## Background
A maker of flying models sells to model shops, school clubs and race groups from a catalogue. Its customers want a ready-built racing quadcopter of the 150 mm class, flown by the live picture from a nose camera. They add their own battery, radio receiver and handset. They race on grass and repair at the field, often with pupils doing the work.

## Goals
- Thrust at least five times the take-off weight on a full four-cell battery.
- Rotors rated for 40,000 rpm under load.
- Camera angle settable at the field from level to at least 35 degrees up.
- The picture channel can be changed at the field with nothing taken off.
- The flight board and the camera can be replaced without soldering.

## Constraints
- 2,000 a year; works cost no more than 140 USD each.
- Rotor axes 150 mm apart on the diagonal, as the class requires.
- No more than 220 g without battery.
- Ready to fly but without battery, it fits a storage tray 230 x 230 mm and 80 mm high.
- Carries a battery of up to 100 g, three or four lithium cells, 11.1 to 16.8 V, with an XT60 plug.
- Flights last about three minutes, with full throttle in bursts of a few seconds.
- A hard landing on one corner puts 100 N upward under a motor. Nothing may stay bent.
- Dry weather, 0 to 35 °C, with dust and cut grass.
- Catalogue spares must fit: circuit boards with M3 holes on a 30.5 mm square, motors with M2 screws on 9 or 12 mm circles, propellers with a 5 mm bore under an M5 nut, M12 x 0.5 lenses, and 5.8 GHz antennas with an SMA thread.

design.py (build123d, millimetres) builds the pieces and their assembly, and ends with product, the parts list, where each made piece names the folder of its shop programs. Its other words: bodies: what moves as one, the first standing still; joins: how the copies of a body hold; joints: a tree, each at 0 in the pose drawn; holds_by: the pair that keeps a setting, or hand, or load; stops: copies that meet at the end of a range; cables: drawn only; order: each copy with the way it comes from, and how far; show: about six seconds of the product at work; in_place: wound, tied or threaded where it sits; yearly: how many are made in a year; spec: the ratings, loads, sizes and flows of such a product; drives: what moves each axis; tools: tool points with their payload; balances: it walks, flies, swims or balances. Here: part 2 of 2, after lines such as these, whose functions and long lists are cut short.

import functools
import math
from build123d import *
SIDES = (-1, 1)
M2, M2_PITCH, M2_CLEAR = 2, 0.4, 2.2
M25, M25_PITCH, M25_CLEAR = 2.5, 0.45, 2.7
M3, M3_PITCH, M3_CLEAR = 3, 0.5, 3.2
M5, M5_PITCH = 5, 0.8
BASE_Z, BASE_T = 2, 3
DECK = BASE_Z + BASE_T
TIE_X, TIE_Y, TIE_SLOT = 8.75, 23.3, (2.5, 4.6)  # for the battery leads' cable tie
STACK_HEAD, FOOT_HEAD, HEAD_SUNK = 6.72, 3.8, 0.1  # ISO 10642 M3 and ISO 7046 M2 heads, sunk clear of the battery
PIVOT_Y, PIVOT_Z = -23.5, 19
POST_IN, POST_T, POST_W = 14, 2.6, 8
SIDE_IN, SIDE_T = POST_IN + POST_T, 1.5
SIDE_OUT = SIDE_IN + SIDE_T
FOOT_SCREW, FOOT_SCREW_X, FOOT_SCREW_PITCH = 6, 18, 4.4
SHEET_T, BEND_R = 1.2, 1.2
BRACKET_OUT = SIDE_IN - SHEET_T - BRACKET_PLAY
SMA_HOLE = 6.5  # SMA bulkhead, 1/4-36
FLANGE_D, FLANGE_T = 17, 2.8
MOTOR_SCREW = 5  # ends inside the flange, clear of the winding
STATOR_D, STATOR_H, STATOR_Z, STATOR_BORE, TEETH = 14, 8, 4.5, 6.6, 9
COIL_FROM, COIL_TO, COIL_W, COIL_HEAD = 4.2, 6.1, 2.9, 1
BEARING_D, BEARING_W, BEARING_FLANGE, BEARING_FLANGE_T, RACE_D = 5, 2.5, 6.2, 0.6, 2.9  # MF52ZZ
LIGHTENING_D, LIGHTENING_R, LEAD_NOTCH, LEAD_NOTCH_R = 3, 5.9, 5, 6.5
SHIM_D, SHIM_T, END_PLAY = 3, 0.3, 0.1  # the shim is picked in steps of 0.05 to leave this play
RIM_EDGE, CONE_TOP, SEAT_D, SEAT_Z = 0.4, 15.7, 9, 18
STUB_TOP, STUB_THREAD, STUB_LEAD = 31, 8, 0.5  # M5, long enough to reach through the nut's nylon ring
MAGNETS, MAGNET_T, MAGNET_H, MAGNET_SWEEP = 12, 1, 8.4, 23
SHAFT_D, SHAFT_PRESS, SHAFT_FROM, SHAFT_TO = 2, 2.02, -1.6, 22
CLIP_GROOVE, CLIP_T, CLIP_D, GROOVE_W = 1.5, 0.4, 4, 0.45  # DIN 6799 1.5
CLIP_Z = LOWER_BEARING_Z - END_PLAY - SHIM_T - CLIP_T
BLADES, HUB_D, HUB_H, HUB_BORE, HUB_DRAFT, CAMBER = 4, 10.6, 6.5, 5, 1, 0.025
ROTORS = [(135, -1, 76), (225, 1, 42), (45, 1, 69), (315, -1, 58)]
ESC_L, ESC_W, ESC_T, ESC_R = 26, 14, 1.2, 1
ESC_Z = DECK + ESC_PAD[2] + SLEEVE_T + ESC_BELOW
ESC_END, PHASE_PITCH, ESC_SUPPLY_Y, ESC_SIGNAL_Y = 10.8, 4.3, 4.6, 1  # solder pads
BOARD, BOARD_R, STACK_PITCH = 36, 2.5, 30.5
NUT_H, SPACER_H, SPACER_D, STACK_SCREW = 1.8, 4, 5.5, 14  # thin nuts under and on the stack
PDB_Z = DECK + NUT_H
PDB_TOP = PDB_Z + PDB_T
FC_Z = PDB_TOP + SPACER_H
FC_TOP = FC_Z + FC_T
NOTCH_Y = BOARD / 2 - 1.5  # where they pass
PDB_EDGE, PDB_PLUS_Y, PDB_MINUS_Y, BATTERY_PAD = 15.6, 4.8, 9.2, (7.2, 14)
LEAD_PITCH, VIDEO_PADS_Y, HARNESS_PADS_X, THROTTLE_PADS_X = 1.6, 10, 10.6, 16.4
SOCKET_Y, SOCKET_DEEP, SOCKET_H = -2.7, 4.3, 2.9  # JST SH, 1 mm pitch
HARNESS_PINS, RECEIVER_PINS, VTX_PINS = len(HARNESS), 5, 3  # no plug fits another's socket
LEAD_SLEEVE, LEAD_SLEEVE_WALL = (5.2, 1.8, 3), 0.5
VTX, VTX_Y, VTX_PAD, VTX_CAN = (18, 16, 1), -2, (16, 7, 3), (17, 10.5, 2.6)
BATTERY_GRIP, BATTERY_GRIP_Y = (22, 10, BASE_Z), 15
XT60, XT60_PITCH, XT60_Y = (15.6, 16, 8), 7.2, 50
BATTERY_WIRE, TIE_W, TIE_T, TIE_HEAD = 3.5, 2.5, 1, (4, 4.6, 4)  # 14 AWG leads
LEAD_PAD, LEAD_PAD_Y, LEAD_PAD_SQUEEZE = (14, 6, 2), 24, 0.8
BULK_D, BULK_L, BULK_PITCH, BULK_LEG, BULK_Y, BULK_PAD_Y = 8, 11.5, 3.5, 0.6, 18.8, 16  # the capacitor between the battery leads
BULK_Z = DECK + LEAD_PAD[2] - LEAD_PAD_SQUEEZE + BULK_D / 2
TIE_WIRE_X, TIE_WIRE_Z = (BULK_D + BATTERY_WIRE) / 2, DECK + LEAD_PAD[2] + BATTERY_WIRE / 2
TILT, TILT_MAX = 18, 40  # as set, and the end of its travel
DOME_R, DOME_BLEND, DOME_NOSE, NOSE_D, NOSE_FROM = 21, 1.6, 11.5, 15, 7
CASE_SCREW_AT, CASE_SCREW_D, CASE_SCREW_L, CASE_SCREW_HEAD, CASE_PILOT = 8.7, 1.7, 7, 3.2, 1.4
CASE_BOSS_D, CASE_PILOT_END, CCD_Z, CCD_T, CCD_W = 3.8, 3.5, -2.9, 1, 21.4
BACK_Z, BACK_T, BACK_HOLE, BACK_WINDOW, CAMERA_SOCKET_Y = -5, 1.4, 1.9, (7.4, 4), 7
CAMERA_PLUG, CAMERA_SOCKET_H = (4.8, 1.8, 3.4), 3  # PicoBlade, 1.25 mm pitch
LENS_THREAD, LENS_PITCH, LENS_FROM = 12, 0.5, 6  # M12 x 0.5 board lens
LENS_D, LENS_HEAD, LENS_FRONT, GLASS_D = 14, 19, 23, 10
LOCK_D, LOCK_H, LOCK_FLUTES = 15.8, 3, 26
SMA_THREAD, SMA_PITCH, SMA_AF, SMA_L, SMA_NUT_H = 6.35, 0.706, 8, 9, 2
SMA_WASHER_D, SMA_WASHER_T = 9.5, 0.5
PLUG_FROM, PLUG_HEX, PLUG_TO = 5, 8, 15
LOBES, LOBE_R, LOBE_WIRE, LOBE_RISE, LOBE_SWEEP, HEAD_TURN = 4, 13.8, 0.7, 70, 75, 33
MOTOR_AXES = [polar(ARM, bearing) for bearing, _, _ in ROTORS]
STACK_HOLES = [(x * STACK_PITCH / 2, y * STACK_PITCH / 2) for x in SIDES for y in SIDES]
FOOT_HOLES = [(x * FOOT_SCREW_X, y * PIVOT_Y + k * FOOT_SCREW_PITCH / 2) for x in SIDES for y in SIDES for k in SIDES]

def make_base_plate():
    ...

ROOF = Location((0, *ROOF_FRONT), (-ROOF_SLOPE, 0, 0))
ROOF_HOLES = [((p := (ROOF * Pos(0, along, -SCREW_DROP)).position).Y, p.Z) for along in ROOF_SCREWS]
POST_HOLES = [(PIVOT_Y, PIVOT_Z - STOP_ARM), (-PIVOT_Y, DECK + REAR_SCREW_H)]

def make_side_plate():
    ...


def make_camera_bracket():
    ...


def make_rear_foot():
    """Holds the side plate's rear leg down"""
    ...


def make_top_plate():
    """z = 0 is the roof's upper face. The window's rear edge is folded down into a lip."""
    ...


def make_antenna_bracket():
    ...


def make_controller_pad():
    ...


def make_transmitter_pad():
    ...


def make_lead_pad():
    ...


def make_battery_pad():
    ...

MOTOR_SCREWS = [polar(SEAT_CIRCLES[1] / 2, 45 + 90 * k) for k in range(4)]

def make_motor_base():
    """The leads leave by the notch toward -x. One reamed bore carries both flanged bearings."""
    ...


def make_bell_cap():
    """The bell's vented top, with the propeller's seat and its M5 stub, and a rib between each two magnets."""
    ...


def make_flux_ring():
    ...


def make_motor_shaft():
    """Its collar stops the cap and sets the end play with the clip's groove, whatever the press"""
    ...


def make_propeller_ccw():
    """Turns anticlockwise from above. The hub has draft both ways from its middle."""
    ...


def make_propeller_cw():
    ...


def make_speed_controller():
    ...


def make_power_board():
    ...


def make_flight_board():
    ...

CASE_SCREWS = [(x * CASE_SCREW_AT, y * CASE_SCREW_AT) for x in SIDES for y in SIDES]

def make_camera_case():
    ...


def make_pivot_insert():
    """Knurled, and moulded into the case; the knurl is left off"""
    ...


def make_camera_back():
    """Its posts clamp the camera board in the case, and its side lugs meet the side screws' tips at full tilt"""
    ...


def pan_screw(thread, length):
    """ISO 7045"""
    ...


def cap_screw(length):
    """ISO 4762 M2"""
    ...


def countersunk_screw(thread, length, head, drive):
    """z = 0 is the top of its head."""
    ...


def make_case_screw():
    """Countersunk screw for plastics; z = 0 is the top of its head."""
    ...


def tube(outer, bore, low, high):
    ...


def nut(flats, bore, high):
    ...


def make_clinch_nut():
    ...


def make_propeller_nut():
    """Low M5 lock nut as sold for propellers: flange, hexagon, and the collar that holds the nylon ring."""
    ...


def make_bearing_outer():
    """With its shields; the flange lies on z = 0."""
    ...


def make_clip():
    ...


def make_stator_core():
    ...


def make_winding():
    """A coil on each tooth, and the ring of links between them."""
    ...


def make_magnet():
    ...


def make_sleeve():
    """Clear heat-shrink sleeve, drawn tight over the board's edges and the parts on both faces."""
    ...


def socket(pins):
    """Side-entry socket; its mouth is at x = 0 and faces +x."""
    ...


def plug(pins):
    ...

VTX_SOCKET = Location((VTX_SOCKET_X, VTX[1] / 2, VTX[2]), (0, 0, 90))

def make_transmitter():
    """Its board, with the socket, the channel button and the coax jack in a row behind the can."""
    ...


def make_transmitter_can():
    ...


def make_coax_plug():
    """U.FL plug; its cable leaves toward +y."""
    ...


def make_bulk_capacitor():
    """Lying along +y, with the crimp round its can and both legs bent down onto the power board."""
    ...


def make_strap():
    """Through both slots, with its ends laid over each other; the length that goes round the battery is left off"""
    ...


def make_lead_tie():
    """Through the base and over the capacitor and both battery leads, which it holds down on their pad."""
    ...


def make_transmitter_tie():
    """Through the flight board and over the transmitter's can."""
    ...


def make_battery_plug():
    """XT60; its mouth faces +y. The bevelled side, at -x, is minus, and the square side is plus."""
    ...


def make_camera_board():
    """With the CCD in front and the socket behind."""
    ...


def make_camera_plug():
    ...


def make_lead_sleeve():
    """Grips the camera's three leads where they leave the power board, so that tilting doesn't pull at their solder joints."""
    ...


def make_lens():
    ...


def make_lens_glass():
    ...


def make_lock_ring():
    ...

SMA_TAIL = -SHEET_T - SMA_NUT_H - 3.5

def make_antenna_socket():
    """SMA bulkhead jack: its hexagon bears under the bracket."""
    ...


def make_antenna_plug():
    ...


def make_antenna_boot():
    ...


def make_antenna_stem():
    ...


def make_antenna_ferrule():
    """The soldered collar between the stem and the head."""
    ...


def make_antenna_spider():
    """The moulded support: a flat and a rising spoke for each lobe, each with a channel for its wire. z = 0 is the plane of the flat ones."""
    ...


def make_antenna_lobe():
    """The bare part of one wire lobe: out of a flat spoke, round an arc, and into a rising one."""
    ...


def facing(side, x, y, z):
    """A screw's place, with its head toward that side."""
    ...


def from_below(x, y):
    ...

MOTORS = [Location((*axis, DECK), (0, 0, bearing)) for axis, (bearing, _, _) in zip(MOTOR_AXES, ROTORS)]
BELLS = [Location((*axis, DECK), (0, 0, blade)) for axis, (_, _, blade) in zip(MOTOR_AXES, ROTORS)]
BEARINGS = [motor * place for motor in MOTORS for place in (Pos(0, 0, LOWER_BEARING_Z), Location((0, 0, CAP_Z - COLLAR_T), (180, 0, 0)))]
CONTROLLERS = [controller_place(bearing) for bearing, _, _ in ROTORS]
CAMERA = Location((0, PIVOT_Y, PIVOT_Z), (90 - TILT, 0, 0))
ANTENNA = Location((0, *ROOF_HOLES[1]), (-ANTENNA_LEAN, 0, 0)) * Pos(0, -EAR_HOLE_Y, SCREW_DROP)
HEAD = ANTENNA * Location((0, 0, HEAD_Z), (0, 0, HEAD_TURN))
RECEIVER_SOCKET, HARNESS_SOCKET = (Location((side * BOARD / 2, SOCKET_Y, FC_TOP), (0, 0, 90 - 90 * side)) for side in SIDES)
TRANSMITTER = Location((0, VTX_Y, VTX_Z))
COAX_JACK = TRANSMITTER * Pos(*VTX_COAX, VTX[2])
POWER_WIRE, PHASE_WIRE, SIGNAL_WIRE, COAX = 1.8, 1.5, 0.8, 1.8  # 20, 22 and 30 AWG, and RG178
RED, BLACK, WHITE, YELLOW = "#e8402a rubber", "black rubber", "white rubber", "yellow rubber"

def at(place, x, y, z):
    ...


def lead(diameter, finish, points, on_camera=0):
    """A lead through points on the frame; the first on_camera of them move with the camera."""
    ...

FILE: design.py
# For each rotor: the slack loops of its red lead, its black lead and its signal pair. The first rotor's stay under the USB plug's way.
LOOPS = [
    ([(-22.5, 20, 11), (-24.5, 13.5, 11.3), (-23, 7, 10.2)], [(-27.5, 16, 9.3), (-24, 11, 8.4)], [(-26.5, 17.5, 12), (-27, 10, 10.5), (-25, 3.5, 9), (-21.5, 1.2, 8.6)]),
    ([(-28, -16.5, 11.5), (-27, -8.5, 14), (-22.5, -5, 11.5)], [(-22.5, -20, 9.3), (-22.5, -14.5, 9.3), (-21, -10.5, 9.3)],
     [(-24.5, -18, 12), (-24, -12.5, 11.5), (-25, -6, 9.2), (-22, -1.6, 8.6)]),
    ([(28, 16.5, 11.5), (27, 8.5, 13.5), (22.5, 5, 11.3)], [(22.5, 20, 9.3), (22.5, 14.5, 9.3), (21, 10.5, 9.3)],
     [(24.5, 18, 12), (24, 12.5, 11.5), (25, 6, 9.2), (22, 1.6, 8.6)]),
    ([(23, -19.5, 11.3), (25.5, -14.5, 13), (27.5, -9, 13), (25, -5.3, 10), (21.5, -4.8, 9.2)], [(27, -16, 9.3), (23.5, -11, 8.6)],
     [(27, -17.5, 12), (29.5, -10.5, 10), (27, -3.5, 8.4), (22, -1.2, 8.4)]),
]
CAMERA_SLACK = [(-12.8, 23), (-11.4, 21), (-12.1, 18.8), (-14.3, 17.7), (-16, 16.2)]  # enough for a level camera
VIDEO_WAY = [(-4.2, 12, 18.4), (-2, 15.4, 16.4), (0, NOTCH_Y, 13.2), (0, 15.3, 10.7), (0, 12.6, 9.1)]  # through the flight board's rear notch
HARNESS_WAY = [(21.6, 14.5), (22.6, 13), (21.6, 11.5), (18.5, 11.2), (15, 11), (12.6, 9.4)]
COAX_WAY = [(2, 17.5, 17.3), (6.5, 12.8, 16.4), (13, 10.3, 16), (20, 12, 16.2), (24.5, 19, 16.5), (23.5, 28, 16), (17, 31.5, 15.5), (11.5, 28, 15),
            (9.3, 20, 17), (7.3, 12, 18.8)]


def rotor_leads(motor, esc, loops):
    """A controller's supply and signal leads all end on the upper face of the power board; its phase leads go to the motor."""
    side, end = (math.copysign(1, v) for v in tuple(motor.position)[:2])
    leads = []
    for k in (-1, 0, 1):
        y, z = k * (PHASE_WIRE + 0.1), ESC_T + PHASE_WIRE / 2
        leads.append(lead(PHASE_WIRE, BLACK, [at(motor, -LEAD_NOTCH_R + 0.5, y, STATOR_Z - COIL_HEAD - PHASE_WIRE / 2), at(motor, -FLANGE_D / 2, y, 2),
                                              at(esc, ESC_L / 2 + 1, k * (PHASE_PITCH - 0.8), z + 0.1), at(esc, ESC_END, k * PHASE_PITCH, z)]))
    for finish, y, pad_y, loop in ((RED, -ESC_SUPPLY_Y, PDB_PLUS_Y, loops[0]), (BLACK, ESC_SUPPLY_Y, PDB_MINUS_Y, loops[1])):
        z = PDB_TOP + POWER_WIRE / 2
        leads.append(lead(POWER_WIRE, finish, [at(esc, -ESC_END, y, ESC_T + POWER_WIRE / 2), *loop,
                                               (side * BOARD / 2, end * pad_y, z + 0.1), (side * PDB_EDGE, end * pad_y, z)]))
    for finish, k, pad_y in ((WHITE, -1, LEAD_PITCH), (BLACK, 1, SIGNAL_WIRE / 2)):
        z = PDB_TOP + SIGNAL_WIRE / 2
        loop = [(px, py, pz - k * (SIGNAL_WIRE / 2 + 0.05)) for px, py, pz in loops[2]]
        leads.append(lead(SIGNAL_WIRE, finish, [at(esc, -ESC_END, k * ESC_SIGNAL_Y, ESC_T + SIGNAL_WIRE / 2),
                                                at(esc, -ESC_L / 2, k * ESC_SIGNAL_Y, ESC_T + 0.6), *loop,
                                                (side * (BOARD / 2 + 0.3), end * pad_y, z + 0.1), (side * THROTTLE_PADS_X, end * pad_y, z)]))
    return leads


def body_leads():
    leads, low = [], PDB_TOP + SIGNAL_WIRE / 2
    for finish, k in ((BLACK, -1), (RED, 1)):
        x, z, pin = k * BATTERY_PAD[0], PDB_TOP + BATTERY_WIRE / 2, k * XT60_PITCH / 2
        leads.append(lead(BATTERY_WIRE, finish, [(x, BATTERY_PAD[1], z), (x - k * 0.7, BOARD / 2, z), (k * TIE_WIRE_X, TIE_Y, TIE_WIRE_Z),
                                                 (k * TIE_WIRE_X, BULK_Y + BULK_L, TIE_WIRE_Z - 0.8), (pin, XT60_Y - XT60[1] / 2, XT60[2] / 2 + 0.5)]))
    for finish, k in ((RED, -1), (BLACK, 0), (YELLOW, 1)):
        x = k * LEAD_PITCH
        way = [*CAMERA_SLACK, (-NOTCH_Y, FC_TOP), (-NOTCH_Y, PDB_TOP + LEAD_SLEEVE[2]), (-NOTCH_Y, PDB_TOP)]
        leads.append(lead(SIGNAL_WIRE, finish, [at(CAMERA, x, CAMERA_SOCKET_Y, CCD_Z - CAMERA_PLUG[2]), *[(x, y, z) for y, z in way]], on_camera=1))
    for finish, k in ((RED, -1), (BLACK, 0), (WHITE, 1)):
        way = [(x + k, y, z) for x, y, z in VIDEO_WAY]
        leads.append(lead(SIGNAL_WIRE, finish, [at(TRANSMITTER * VTX_SOCKET, 2, -k, SOCKET_H / 2), *way, (k * LEAD_PITCH, VIDEO_PADS_Y, low)]))
    for k, finish in enumerate((RED, BLACK, *[WHITE] * 4, RED), -(HARNESS_PINS // 2)):
        way = [(x, SOCKET_Y + k * (1 if x > PDB_EDGE else 1.3), z) for x, z in HARNESS_WAY]
        leads.append(lead(SIGNAL_WIRE, finish, [at(HARNESS_SOCKET, 2, k, SOCKET_H / 2), *way, (HARNESS_PADS_X, SOCKET_Y + k * LEAD_PITCH, low)]))
    leads.append(lead(COAX, "#eeb08e plastic", [at(ANTENNA, 0, 0, SMA_TAIL), *COAX_WAY, at(COAX_JACK, 0, 2.2, 1.1)]))
    return leads


if __name__ == "__main__":
    side_plate, camera_bracket, rear_foot = make_side_plate(), make_camera_bracket(), make_rear_foot()
    motor_base, bell_cap, flux_ring, shaft = make_motor_base(), make_bell_cap(), make_flux_ring(), make_motor_shaft()
    core, winding, magnet, clip = make_stator_core(), make_winding(), make_magnet(), make_clip()
    outer_ring, inner_ring, shim = make_bearing_outer(), tube(RACE_D, SHAFT_D, 0, BEARING_W), tube(SHIM_D, SHAFT_D + 0.05, 0, SHIM_T)
    propeller_cw, propeller_ccw, propeller_nut = make_propeller_cw(), make_propeller_ccw(), make_propeller_nut()
    controller, sleeve, controller_pad, battery_pad = make_speed_controller(), make_sleeve(), make_controller_pad(), make_battery_pad()
    motor_screw, foot_screw = cap_screw(MOTOR_SCREW), countersunk_screw(M2, FOOT_SCREW, FOOT_HEAD, "cross")
    stack_screw, case_screw, clinch_nut = countersunk_screw(M3, STACK_SCREW, STACK_HEAD, 2), make_case_screw(), make_clinch_nut()
    side_screw, bracket_screw, pivot_screw = pan_screw(M25, 5), pan_screw(M25, 6), pan_screw(M2, 5)
    spacer, stack_nut, insert, lobe = tube(SPACER_D, M3_CLEAR, 0, SPACER_H), nut(5.5, M3, NUT_H), make_pivot_insert(), make_antenna_lobe()
    assembly = Compound(children=[
        Location((0, 0, BASE_Z)) * make_base_plate(),  # Base plate-1
        *[Location((0, k * BATTERY_GRIP_Y, 0)) * battery_pad for k in SIDES],  # Battery pad
        Location() * make_strap(),  # Battery strap-1
        Location((0, XT60_Y, 0)) * make_battery_plug(),  # Battery plug-1
        Location((0, LEAD_PAD_Y, DECK)) * make_lead_pad(),  # Battery lead pad-1
        Location((0, TIE_Y, 0)) * make_lead_tie(),  # Battery lead tie-1
        *[from_below(x, y) * stack_screw for x, y in STACK_HOLES],  # Stack screw
        *[Location((x, y, z), (0, 0, 30)) * stack_nut for z in (DECK, FC_TOP) for x, y in STACK_HOLES],  # Stack nut with thread lock
        Location((0, 0, PDB_Z)) * make_power_board(),  # Power board-1
        Location((0, BULK_Y, BULK_Z)) * make_bulk_capacitor(),  # Bulk capacitor-1
        Location((0, -NOTCH_Y, PDB_TOP)) * make_lead_sleeve(),  # Camera lead sleeve-1
        *[Location((x, y, PDB_TOP)) * spacer for x, y in STACK_HOLES],  # Stack spacer
        Location((0, 0, FC_Z)) * make_flight_board(),  # Flight board-1
        RECEIVER_SOCKET * socket(RECEIVER_PINS),  # Receiver socket-1
        HARNESS_SOCKET * socket(HARNESS_PINS),  # Harness socket-1
        HARNESS_SOCKET * plug(HARNESS_PINS),  # Harness plug-1
        Location((0, VTX_Y, FC_TOP)) * make_transmitter_pad(),  # Transmitter pad-1
        TRANSMITTER * make_transmitter(),  # Video transmitter-1
        TRANSMITTER * make_transmitter_can(),  # Transmitter can-1
        Location((0, VTX_Y, 0), (0, 0, 180)) * make_transmitter_tie(),  # Transmitter tie-1
        TRANSMITTER * VTX_SOCKET * plug(VTX_PINS),  # Transmitter plug-1
        COAX_JACK * make_coax_plug(),  # Coax plug-1
        *[place * Pos(0, 0, DECK - ESC_Z) * controller_pad for place in CONTROLLERS],  # Controller pad
        *[place * controller for place in CONTROLLERS],  # Speed controller
        *[place * sleeve for place in CONTROLLERS],  # Controller sleeve
        *[place * motor_base for place in MOTORS],  # Motor base
        *[place * core for place in MOTORS],  # Stator core
        *[place * winding for place in MOTORS],  # Stator winding
        *[place * outer_ring for place in BEARINGS],  # Bearing outer ring
        *[place * inner_ring for place in BEARINGS],  # Bearing inner ring
        *[place * Location((x, y, -BASE_T), (180, 0, 0)) * motor_screw for place in MOTORS for x, y in MOTOR_SCREWS],  # Motor screw with thread lock
        *[place * shaft for place in BELLS],  # Motor shaft
        *[place * bell_cap for place in BELLS],  # Bell cap
        *[place * flux_ring for place in BELLS],  # Flux ring
        *[place * Rot(0, 0, 360 / MAGNETS * (k + 0.5) - MAGNET_SWEEP / 2) * magnet for place in BELLS for k in range(MAGNETS)],  # Rotor magnet
        *[place * Pos(0, 0, CLIP_Z + CLIP_T) * shim for place in BELLS],  # Shaft shim
        *[place * Pos(0, 0, CLIP_Z) * clip for place in BELLS],  # Shaft clip
        *[place * Pos(0, 0, SEAT_Z) * propeller_cw for place, rotor in zip(BELLS, ROTORS) if rotor[1] < 0],  # Propeller CW
        *[place * Pos(0, 0, SEAT_Z) * propeller_ccw for place, rotor in zip(BELLS, ROTORS) if rotor[1] > 0],  # Propeller CCW
        *[place * Location((0, 0, SEAT_Z + HUB_H), (0, 0, 15)) * propeller_nut for place in BELLS],  # Propeller nut
        *[Location((k * POST_IN, PIVOT_Y, DECK), (0, 0, 90 - 90 * k)) * camera_bracket for k in SIDES],  # Camera bracket
        *[Location((k * POST_IN, -PIVOT_Y, DECK), (0, 0, 90 - 90 * k)) * rear_foot for k in SIDES],  # Rear foot
        *[from_below(x, y) * foot_screw for x, y in FOOT_HOLES],  # Foot screw with thread lock
        *[Location(Plane.YZ.offset(x)) * side_plate for x in (-SIDE_OUT, SIDE_IN)],  # Side plate
        ROOF * make_top_plate(),  # Top plate-1
        ANTENNA * make_antenna_bracket(),  # Antenna bracket-1
        *[facing(k, x - SHEET_T, *hole) * Rot(180, 0, 0) * clinch_nut for x, hole in zip((SIDE_IN, BRACKET_OUT), ROOF_HOLES) for k in SIDES],  # Clinch nut
        *[facing(k, SIDE_OUT, *hole) * side_screw for hole in (*POST_HOLES, ROOF_HOLES[0]) for k in SIDES],  # Side screw with thread lock
        *[facing(k, SIDE_OUT, *ROOF_HOLES[1]) * bracket_screw for k in SIDES],  # Bracket screw with thread lock
        CAMERA * make_camera_case(),  # Camera case-1
        CAMERA * make_camera_board(),  # Camera board-1
        CAMERA * make_camera_plug(),  # Camera plug-1
        CAMERA * make_camera_back(),  # Camera back-1
        *[CAMERA * Location((x, y, BACK_Z), (180, 0, 0)) * case_screw for x, y in CASE_SCREWS],  # Case screw
        *[CAMERA * facing(k, POST_IN, 0, 0) * insert for k in SIDES],  # Pivot insert
        *[facing(k, SIDE_IN, PIVOT_Y, PIVOT_Z) * pivot_screw for k in SIDES],  # Pivot screw with locking patch
        CAMERA * make_lens(),  # Lens-1
        CAMERA * make_lens_glass(),  # Lens glass-1
        CAMERA * make_lock_ring(),  # Lens lock ring-1
        ANTENNA * make_antenna_socket(),  # Antenna socket-1
        ANTENNA * tube(SMA_WASHER_D, SMA_HOLE, 0, SMA_WASHER_T),  # Socket washer-1
        ANTENNA * Pos(0, 0, SMA_WASHER_T) * nut(SMA_AF, SMA_THREAD, SMA_NUT_H),  # Socket nut-1
        ANTENNA * Rot(0, 0, 25) * make_antenna_plug(),  # Antenna plug-1
        ANTENNA * make_antenna_boot(),  # Antenna boot-1
        ANTENNA * make_antenna_stem(),  # Antenna stem-1
        ANTENNA * make_antenna_ferrule(),  # Antenna ferrule-1
        HEAD * make_antenna_spider(),  # Antenna spider-1
        *[HEAD * Rot(0, 0, 360 / LOBES * k) * lobe for k in range(LOBES)],  # Antenna lobe
    ])


# ---------------------------------------------------------------- the product

def copies(name, *numbers):
    return [f"{name}-{n}" for n in numbers]


def each(name, count):
    return copies(name, *range(1, count + 1))


def share(name, rotor, count):
    """The copies of a piece that belong to one rotor, which has count of them."""
    return copies(name, *range((rotor - 1) * count + 1, rotor * count + 1))


def made(folder, material, finish, *threads, **more):
    return {"folder": folder, "material": material, "finish": finish, **({"threads": list(threads)} if threads else {}), **more}


def bought(name, material, finish, grams=None, *threads, **more):
    return {"bought": name, "material": material, "finish": finish, **({"grams": grams} if grams else {}),
            **({"threads": list(threads)} if threads else {}), **more}


def thread(male, diameter, pitch, start, end):
    return {"male": male, "d": diameter, "pitch": pitch, "from": [0, 0, start], "to": [0, 0, end]}


def put(names, way=(0, 0, 1), travel=40, **more):
    return {"put": [names] if isinstance(names, str) else names, "from": [round(v, 4) for v in way], "travel": travel, **more}


def toward(place, x, y, z):
    return tuple(Vector(at(place, x, y, z)) - place.position)


def both_sides(name, first, travel=15):
    """A left and a right copy, each from outside."""
    return [put(f"{name}-{first + n}", (side, 0, 0), travel) for n, side in enumerate(SIDES)]


FOUR = (1, 2, 3, 4)
BELOW = (0, 0, -1)
PROPELLERS = ["Propeller CW-1", "Propeller CCW-1", "Propeller CCW-2", "Propeller CW-2"]
CAMERA_PARTS = ["Camera case-1", "Camera board-1", "Camera plug-1", "Camera back-1", *each("Case screw", 4), *each("Pivot insert", 2),
                "Lens-1", "Lens glass-1", "Lens lock ring-1"]
ANTENNA_PARTS = ["Antenna plug-1", "Antenna boot-1", "Antenna stem-1", "Antenna ferrule-1", "Antenna spider-1", *each("Antenna lobe", LOBES)]
LENS_WAY, LENS_BACK, ANTENNA_WAY = toward(CAMERA, 0, 0, 1), toward(CAMERA, 0, 0, -1), toward(ANTENNA, 0, 0, 1)
CARBON, GREY, BLACK_METAL = "#1c1c1f anodised aluminium", "#9c9a98 anodised aluminium", "#18181a anodised aluminium"
BEARING, STATOR = "flanged ball bearing MF52ZZ 2 x 5 x 2.5", "wound stator 1408, 9 slots, 4000 rpm/V, 16.8 V 20 A, of a sensorless brushless motor"
AERIAL, RADIO, LENS = "5.8 GHz four-lobe antenna with SMA plug", "video transmitter 5.8 GHz 48 channels, 7 to 17 V 2 W, 5 V out", "board lens M12 x 0.5, 2.8 mm"
TIE = "cable tie 2.5 x 100, its tail cut off"


def rotor_joins(n):
    return [[f"Stator core-{n}", f"Motor base-{n}", "glue"], [f"Motor shaft-{n}", f"Bell cap-{n}", "press"],
            [f"Flux ring-{n}", f"Bell cap-{n}", "press"],  # pressed and also bonded with the magnets' epoxy
            *[[ring, f"Motor base-{n}", "press"] for ring in share("Bearing outer ring", n, 2)],
            # A push fit between collar and shim, from which the bell pulls out by hand once the clip is off
            *[[ring, f"Motor shaft-{n}", "press"] for ring in share("Bearing inner ring", n, 2)],
            *[[magnet, f"Flux ring-{n}", "glue"] for magnet in share("Rotor magnet", n, MAGNETS)],
            [f"Shaft clip-{n}", f"Motor shaft-{n}", "snap"],
            [f"Controller sleeve-{n}", f"Speed controller-{n}", "crimp"],  # shrunk on by heat
            [f"Controller pad-{n}", f"Controller sleeve-{n}", "glue"], [f"Controller pad-{n}", "Base plate-1", "glue"]]


def rotor_steps(n):
    """The bell is balanced on its shaft to G6.3 (0.012 g mm), with putty inside the cap's spigot, before it goes into its bearings"""
    lower, upper = zip(share("Bearing outer ring", n, 2), share("Bearing inner ring", n, 2))
    return [
        {"group": f"bell {n}", "steps": [{"put": [f"Bell cap-{n}"]}, put(f"Motor shaft-{n}", BELOW), put(f"Flux ring-{n}", BELOW),
                                         put(share("Rotor magnet", n, MAGNETS), BELOW)]},
        {"group": f"motor {n}", "steps": [{"put": [f"Motor base-{n}"]}, put(list(lower), BELOW), put(list(upper)),
                                          put([f"Stator core-{n}", f"Stator winding-{n}"]), put(f"@bell {n}"), put(f"Shaft shim-{n}", BELOW),
                                          put(f"Shaft clip-{n}", toward(BELLS[n - 1], -1, 0, 0), 15)]},
        put(f"@motor {n}"), put(share("Motor screw with thread lock", n, 4), BELOW),
    ]


def controller_steps(n):
    """All seven leads are soldered to the bare board. The sleeve then comes from the inner end, over the four free leads, and is shrunk."""
    return [{"group": f"controller {n}", "steps": [{"put": [f"Speed controller-{n}"]}, put(f"Controller sleeve-{n}", toward(CONTROLLERS[n - 1], -1, 0, 0))]},
            put(f"Controller pad-{n}"), put(f"@controller {n}")]


def cage_steps():
    """The cage is built on the bench, face on face from one side plate to the other, and goes over the wired stack as a whole."""
    inward, outward, screws = (1, 0, 0), (-1, 0, 0), "Side screw with thread lock"
    return [
        {"group": "camera", "steps": [{"put": ["Camera case-1"]}, *both_sides("Pivot insert", 1), put("Camera board-1", LENS_BACK),
                                      put("Camera back-1", LENS_BACK), put(each("Case screw", 4), LENS_BACK),
                                      {"group": "lens", "steps": [{"put": ["Lens-1", "Lens glass-1"]}, put("Lens lock ring-1", LENS_BACK)]},
                                      put("@lens", LENS_WAY), *both_sides("Camera bracket", 1), *both_sides("Pivot screw with locking patch", 1)]},
        {"group": "roof", "steps": [{"put": ["Top plate-1"]}, put("Clinch nut-1", inward, 8), put("Clinch nut-2", outward, 8)]},
        {"group": "tail", "steps": [{"put": ["Antenna bracket-1"]}, put("Clinch nut-3", inward, 6), put("Clinch nut-4", outward, 6),
                                    put("Antenna socket-1", toward(ANTENNA, 0, 0, -1)), put("Socket washer-1", ANTENNA_WAY), put("Socket nut-1", ANTENNA_WAY)]},
        {"group": "second side", "steps": [{"put": ["Side plate-2"]}, put("Rear foot-2", outward, 15), put(f"{screws}-4", inward, 15)]},
        {"group": "cage", "steps": [{"put": ["Side plate-1"]}, put("Rear foot-1", inward, 15), put(f"{screws}-3", outward, 15),
                                    put("@camera", inward), put(f"{screws}-1", outward, 15), put("@roof", toward(ROOF, 0, 0, 1)), put(f"{screws}-5", outward, 15),
                                    put("@tail", ANTENNA_WAY), put("Bracket screw with thread lock-1", outward, 15), put("@second side", inward),
                                    put([f"{screws}-2", f"{screws}-6", "Bracket screw with thread lock-2"], inward, 15)]},
        put("@cage"), put(each("Foot screw with thread lock", 8), BELOW),
    ]


# The motors give 2.4 mN m for each ampere: 10 A lasting, and 20 A, the controllers' rating, in bursts.
# Nothing measures the current; the propeller sets it. It takes 6 mN m in hover, at 16,000 rpm, and 36 mN m at 40,000 rpm.
# Full throttle on a full battery, which sags to 13.6 V, is 42,000 rpm, 18 A and 5 N for each rotor.
RATED, PEAK, SPEED = 0.024, 0.048, 240000

product = {
    "name": "FPV racing quadcopter",
    "yearly": 2000,
    "pieces": {
        "Base plate": made("base_plate", "aluminium 7075-T6", CARBON),
        "Side plate": made("side_plate", "aluminium 7075-T6", CARBON),
        "Camera bracket": made("camera_bracket", "aluminium 7075-T6", GREY),
        "Rear foot": made("rear_foot", "aluminium 7075-T6", GREY),
        "Top plate": made("top_plate", "aluminium 5052-H32", GREY),
        "Antenna bracket": made("antenna_bracket", "aluminium 5052-H32", GREY),
        "Motor base": made("motor_base", "aluminium 6061-T6", BLACK_METAL),
        "Bell cap": made("bell_cap", "aluminium 7075-T6", BLACK_METAL, thread(True, M5, M5_PITCH, STUB_TOP, STUB_TOP - STUB_THREAD)),
        "Flux ring": made("flux_ring", "mild steel S235", "#26272a paint"),
        "Motor shaft": made("motor_shaft", "stainless steel 420", "stainless steel"),
        "Propeller CW": made("propeller_cw", "PA6-GF30", "#2a2c30 plastic"),
        "Propeller CCW": made("propeller_ccw", "PA6-GF30", "#2a2c30 plastic"),
        "Speed controller": made("speed_controller", "FR4", "#2e3032 plastic"),
        "Power board": made("power_board", "FR4", "black plastic"),
        "Flight board": made("flight_board", "FR4", "black plastic"),
        "Camera case": made("camera_case", "ABS", "#26262a plastic", thread(False, LENS_THREAD, LENS_PITCH, DOME_NOSE, NOSE_FROM)),
        "Camera back": made("camera_back", "ABS", "#26262a plastic"),
        "Controller pad": made("controller_pad", "foam", "black rubber"),
        "Transmitter pad": made("transmitter_pad", "foam", "black rubber"),
        "Battery lead pad": made("lead_pad", "foam", "black rubber"),
        "Battery pad": made("battery_pad", "rubber EPDM", "black rubber"),
        "Stator core": bought(STATOR, "electrical steel M270-35A", "#3c4a44 paint", 4.2),
        "Stator winding": bought(STATOR, "copper", "copper", 1.9),
        "Rotor magnet": bought("arc magnet N52H 8.4 x 3.3 x 1", "neodymium", "nickel", 0.195),
        "Bearing outer ring": bought(BEARING, "bearing steel 100Cr6", "steel", 0.17),
        "Bearing inner ring": bought(BEARING, "bearing steel 100Cr6", "steel", 0.07),
        "Shaft shim": bought("shim washer 2 x 3 x 0.3", "brass C260", "brass"),
        "Shaft clip": {"bought": "DIN6799 1.5"},
        "Propeller nut": bought("low flange lock nut M5 with nylon insert, 8 across flats, flange 10.8, 6.6 high", "aluminium 7075-T6", BLACK_METAL, 0.8,
                                thread(False, M5, M5_PITCH, 0, 6)),
        "Motor screw with thread lock": {"bought": f"ISO4762 M2x{MOTOR_SCREW}", "finish": "blackened steel"},
        "Foot screw with thread lock": bought(f"countersunk screw ISO 7046 M2 x {FOOT_SCREW}, cross recess", "bolt steel 23MnB4", "blackened steel", None,
                                              thread(True, M2, M2_PITCH, (M2 - FOOT_HEAD) / 2, -FOOT_SCREW)),
        "Side screw with thread lock": {"bought": "ISO7045 M2.5x5", "finish": "stainless steel"},
        "Bracket screw with thread lock": {"bought": "ISO7045 M2.5x6", "finish": "stainless steel"},
        "Pivot screw with locking patch": {"bought": "ISO7045 M2x5", "finish": "blackened steel"},
        "Stack screw": {"bought": f"ISO10642 M3x{STACK_SCREW}", "finish": "blackened steel"},
        "Clinch nut": {"bought": "CLINCH M2.5"},
        "Pivot insert": {"bought": "INSERT M2x3"},
        "Case screw": bought("countersunk screw for plastics 1.7 x 7", "cold-heading steel C10C", "blackened steel", None,
                             thread(True, CASE_SCREW_D, -0.64, -1, -CASE_SCREW_L)),
        "Stack spacer": bought(f"aluminium spacer {SPACER_D} x {M3_CLEAR} x {SPACER_H}", "aluminium 6061-T6", BLACK_METAL),
        "Stack nut with thread lock": bought(f"thin hexagon nut M3, 5.5 across flats, {NUT_H} high", "bolt steel 23MnB4", "blackened steel", None,
                                             thread(False, M3, M3_PITCH, 0, NUT_H)),
        "Bulk capacitor": bought("polymer electrolytic capacitor 330 uF 35 V, 20 milliohm, 8 x 11.5", "aluminium 5052-H32", "#8e8c8e plastic", 1),
        "Controller sleeve": bought("clear heat-shrink sleeve 14 mm, 24 long", "PET", "clear", flexible=True),
        "Receiver socket": bought(f"JST SH socket, {RECEIVER_PINS} pins, side entry", "PA6", "#d9ccb2 plastic", 0.15),
        "Harness socket": bought(f"JST SH socket, {HARNESS_PINS} pins, side entry", "PA6", "#d9ccb2 plastic", 0.2),
        "Harness plug": bought(f"JST SH plug, {HARNESS_PINS} pins", "PA6", "white plastic", 0.07),
        "Transmitter plug": bought(f"JST SH plug, {VTX_PINS} pins", "PA6", "white plastic", 0.03),
        "Coax plug": bought("U.FL plug", "phosphor bronze", "gold", 0.05),
        "Camera plug": bought("PicoBlade plug, 3 pins", "PA6", "white plastic", 0.05),
        "Camera lead sleeve": bought("PVC heat-shrink sleeve 4 mm, 3 long", "PVC", "black plastic"),
        "Battery plug": bought("XT60 battery plug, 60 A, 11.1 to 16.8 V", "PA6", "#3a3a3c plastic", 3.4),
        "Battery lead tie": bought(TIE, "PA6", "black plastic", flexible=True),
        "Transmitter tie": bought(TIE, "PA6", "black plastic", flexible=True),
        "Battery strap": bought("hook-and-loop strap 15 x 180", "fabric", "black fabric", 1.6),
        "Video transmitter": bought(RADIO, "FR4", "black plastic", 3),
        "Transmitter can": bought(RADIO, "nickel silver", "nickel", 2),
        "Camera board": bought("camera module, 1/3 inch CCD, 600 lines, 5 to 17 V 0.8 W", "FR4", "#1d4a2c plastic", 3),
        "Lens": bought(LENS, "ABS", "#1a1a1c plastic", 3, thread(True, LENS_THREAD, LENS_PITCH, LENS_FROM, LENS_HEAD)),
        "Lens glass": bought(LENS, "glass", "#0e0c18 plastic", 0.3),
        "Lens lock ring": bought("lock ring M12 x 0.5", "ABS", "#1a1a1c plastic", 0.3, thread(False, LENS_THREAD, LENS_PITCH, DOME_NOSE, DOME_NOSE + LOCK_H)),
        "Antenna socket": bought("SMA bulkhead jack on an RG178 pigtail", "brass C360", "gold", 2.8, thread(True, SMA_THREAD, SMA_PITCH, SMA_L, -SHEET_T)),
        "Socket washer": bought("SMA lock washer 6.5 x 9.5 x 0.5", "phosphor bronze", "gold"),
        "Socket nut": bought("SMA nut 1/4-36", "brass C360", "gold", 0.4, thread(False, SMA_THREAD, SMA_PITCH, 0, SMA_NUT_H)),
        "Antenna plug": bought(AERIAL, "brass C360", "gold", 3, thread(False, SMA_THREAD, SMA_PITCH, PLUG_FROM, SMA_L)),
        "Antenna boot": bought(AERIAL, "PVC", "#2c2c30 plastic", 0.3),
        "Antenna stem": bought(AERIAL, "PVC", "#4aa6f5 plastic", 3.4),
        "Antenna ferrule": bought(AERIAL, "brass C260", "nickel", 0.05),
        "Antenna spider": bought(AERIAL, "ABS", "#3f9af0 plastic", 0.7),
        "Antenna lobe": bought(AERIAL, "copper", "nickel", 0.08),
    },
    "bodies": {
        "frame": ["Base plate-1"],
        **{f"rotor {n}": [f"Motor shaft-{n}", f"Bell cap-{n}", f"Flux ring-{n}", f"Shaft clip-{n}", f"Propeller nut-{n}", PROPELLERS[n - 1],
                          *share("Rotor magnet", n, MAGNETS), *share("Bearing inner ring", n, 2), f"Shaft shim-{n}"] for n in FOUR},
        "camera": CAMERA_PARTS + each("Pivot screw with locking patch", 2),
    },
    "joins": [
        *[join for n in FOUR for join in rotor_joins(n)],
        *[[f"Clinch nut-{n}", "Top plate-1" if n < 3 else "Antenna bracket-1", "press"] for n in FOUR],
        *[[name, "Camera case-1", "overmould"] for name in each("Pivot insert", 2)],
        *[[name, "Base plate-1", "glue"] for name in each("Battery pad", 2)],
        ["Receiver socket-1", "Flight board-1", "solder"], ["Harness socket-1", "Flight board-1", "solder"], ["Bulk capacitor-1", "Power board-1", "solder"],
        # Friction locks that unplug by hand
        ["Harness plug-1", "Harness socket-1", "press"], ["Camera plug-1", "Camera board-1", "press"],
        ["Transmitter plug-1", "Video transmitter-1", "press"], ["Coax plug-1", "Video transmitter-1", "press"],
        ["Camera lead sleeve-1", "Power board-1", "glue"], ["Lens glass-1", "Lens-1", "glue"],
        ["Transmitter pad-1", "Flight board-1", "glue"], ["Transmitter pad-1", "Video transmitter-1", "glue"],
        ["Transmitter tie-1", "Flight board-1", "tie"], ["Transmitter tie-1", "Transmitter can-1", "tie"],
        ["Battery lead pad-1", "Base plate-1", "glue"], ["Battery lead tie-1", "Base plate-1", "tie"],
        ["Battery strap-1", "Base plate-1", "tie"],  # closed by hook and loop
    ],
    "joints": [
        *[{"name": f"rotor {n}", "type": "hinge", "on": "frame", "moves": f"rotor {n}", "at": [*MOTOR_AXES[n - 1], DECK + STATOR_Z + STATOR_H / 2],
           "axis": [0, 0, ROTORS[n - 1][1]]} for n in FOUR],
        {"name": "camera tilt", "type": "hinge", "on": "frame", "moves": "camera", "at": [0, PIVOT_Y, PIVOT_Z], "axis": [-1, 0, 0],
         "range": [-TILT, TILT_MAX - TILT], "holds_by": ["Pivot screw with locking patch-1", "Camera bracket-1"]},
    ],

    "stops": [{"joint": "camera tilt", "at": -TILT, "between": ["Camera case-1", "Side screw with thread lock-1"]},
              {"joint": "camera tilt", "at": TILT_MAX - TILT, "between": ["Camera back-1", "Side screw with thread lock-1"]}],
    "drives": [{"joint": f"rotor {n}", "by": [f"Stator core-{n}", f"Flux ring-{n}"], "rated": RATED, "peak": PEAK, "speed": SPEED, "brake": False}
               for n in FOUR],
    "tools": [{"on": "Base plate-1", "at": [0, 0, BASE_Z], "payload_kg": 0.1}],  # the owner's battery
    "balances": True,
    # Rails
    #   VBAT, 11.1 to 16.8 V, some 20 A in flight and 72 A in bursts of seconds: the owner's battery, XT60 plug (red on its square side),
    #     14 AWG leads, power board with its 330 uF capacitor and a surge diode that clamps under the 30 V of all that hangs on this rail.
    #     Each speed controller takes up to 20 A from it by a red and a black 20 AWG lead, and feeds its motor by three 22 AWG phase wires.
    #   10 V, 0.03 A: a series regulator on each speed controller, for its gate drivers, whose inputs are pulled low while the processor is in reset.
    #   9 V, 1 A: a step-down converter on the power board, for camera (0.09 A) and transmitter (0.22 A); each has three leads, one of them video, and a plug.
    #   5 V, 1 A: a second converter there. A harness of seven leads with a plug takes it, ground and VBAT sense to the flight board.
    #   3.3 V: a 0.6 A regulator on the flight board for processor and gyro, and one of 0.05 A on each speed controller.
    # The harness brings the four throttle signals down to the power board, and a white and black pair takes each to its controller.
    # The coax runs from the antenna socket to a plug on the transmitter.
    # The controllers are cooled by the propellers' wash, and can't carry their full current in still air.
    # There is no switch, fuse or stop button: the radio link disarms, and the plug isolates. Battery and receiver are the owner's.
    "cables": [*[cable for way in zip(MOTORS, CONTROLLERS, LOOPS) for cable in rotor_leads(*way)], *body_leads()],
    "order": [
        {"put": ["Base plate-1"]},
        put(each("Stack screw", 4), BELOW), put(each("Stack nut with thread lock", 4)),
        {"put": ["Battery strap-1"], "in_place": "threaded"}, put(each("Battery pad", 2), BELOW), put("Battery lead pad-1"),
        *[step for n in FOUR for step in rotor_steps(n) + controller_steps(n)],
        # The power board gets its battery leads and its three plugged harnesses on the bench, and the controllers' leads while it lies open on top
        {"group": "power board", "steps": [{"put": ["Power board-1"]}, put("Bulk capacitor-1"), put("Camera lead sleeve-1")]},
        put("@power board"), put("Battery plug-1"), {"put": ["Battery lead tie-1"], "in_place": "tied"},
        # From here on nothing is soldered on the craft
        put(each("Stack spacer", 4)),
        {"group": "flight board", "steps": [{"put": ["Flight board-1"]}, put(["Receiver socket-1", "Harness socket-1"]), put("Transmitter pad-1"),
                                            put(["Video transmitter-1", "Transmitter can-1"]), {"put": ["Transmitter tie-1"], "in_place": "tied"}]},
        put("@flight board"), put(copies("Stack nut with thread lock", 5, 6, 7, 8)),
        put("Harness plug-1", (1, 0, 0), 15), put("Transmitter plug-1", (0, 1, 0), 15),
        *cage_steps(),
        {"put": ["Camera plug-1"], "path": [[round(4 * v, 2) for v in LENS_BACK], [0, 0, 25]]}, {"put": ["Coax plug-1"], "path": [[0, 0, 3], [0, -5, 0], [0, 0, 25]]},
        put(ANTENNA_PARTS, ANTENNA_WAY), put(PROPELLERS), put(each("Propeller nut", 4)),
    ],
    "show": [
        {"move": {"camera tilt": -TILT}, "seconds": 0.7},
        {"move": {"camera tilt": TILT_MAX - TILT}, "seconds": 1},
        {"move": {f"rotor {n}": 360 for n in FOUR}, "seconds": 1.3},
        {"move": {f"rotor {n}": 2520 for n in FOUR}, "seconds": 3, "steady": True},
    ],
    "spec": {"grams": 190, "volts": 16.8, "rpm": 40000, "mates": [["Base plate-1", f"holes {STACK_PITCH}"], ["Bell cap-1", "M5"]]},
}
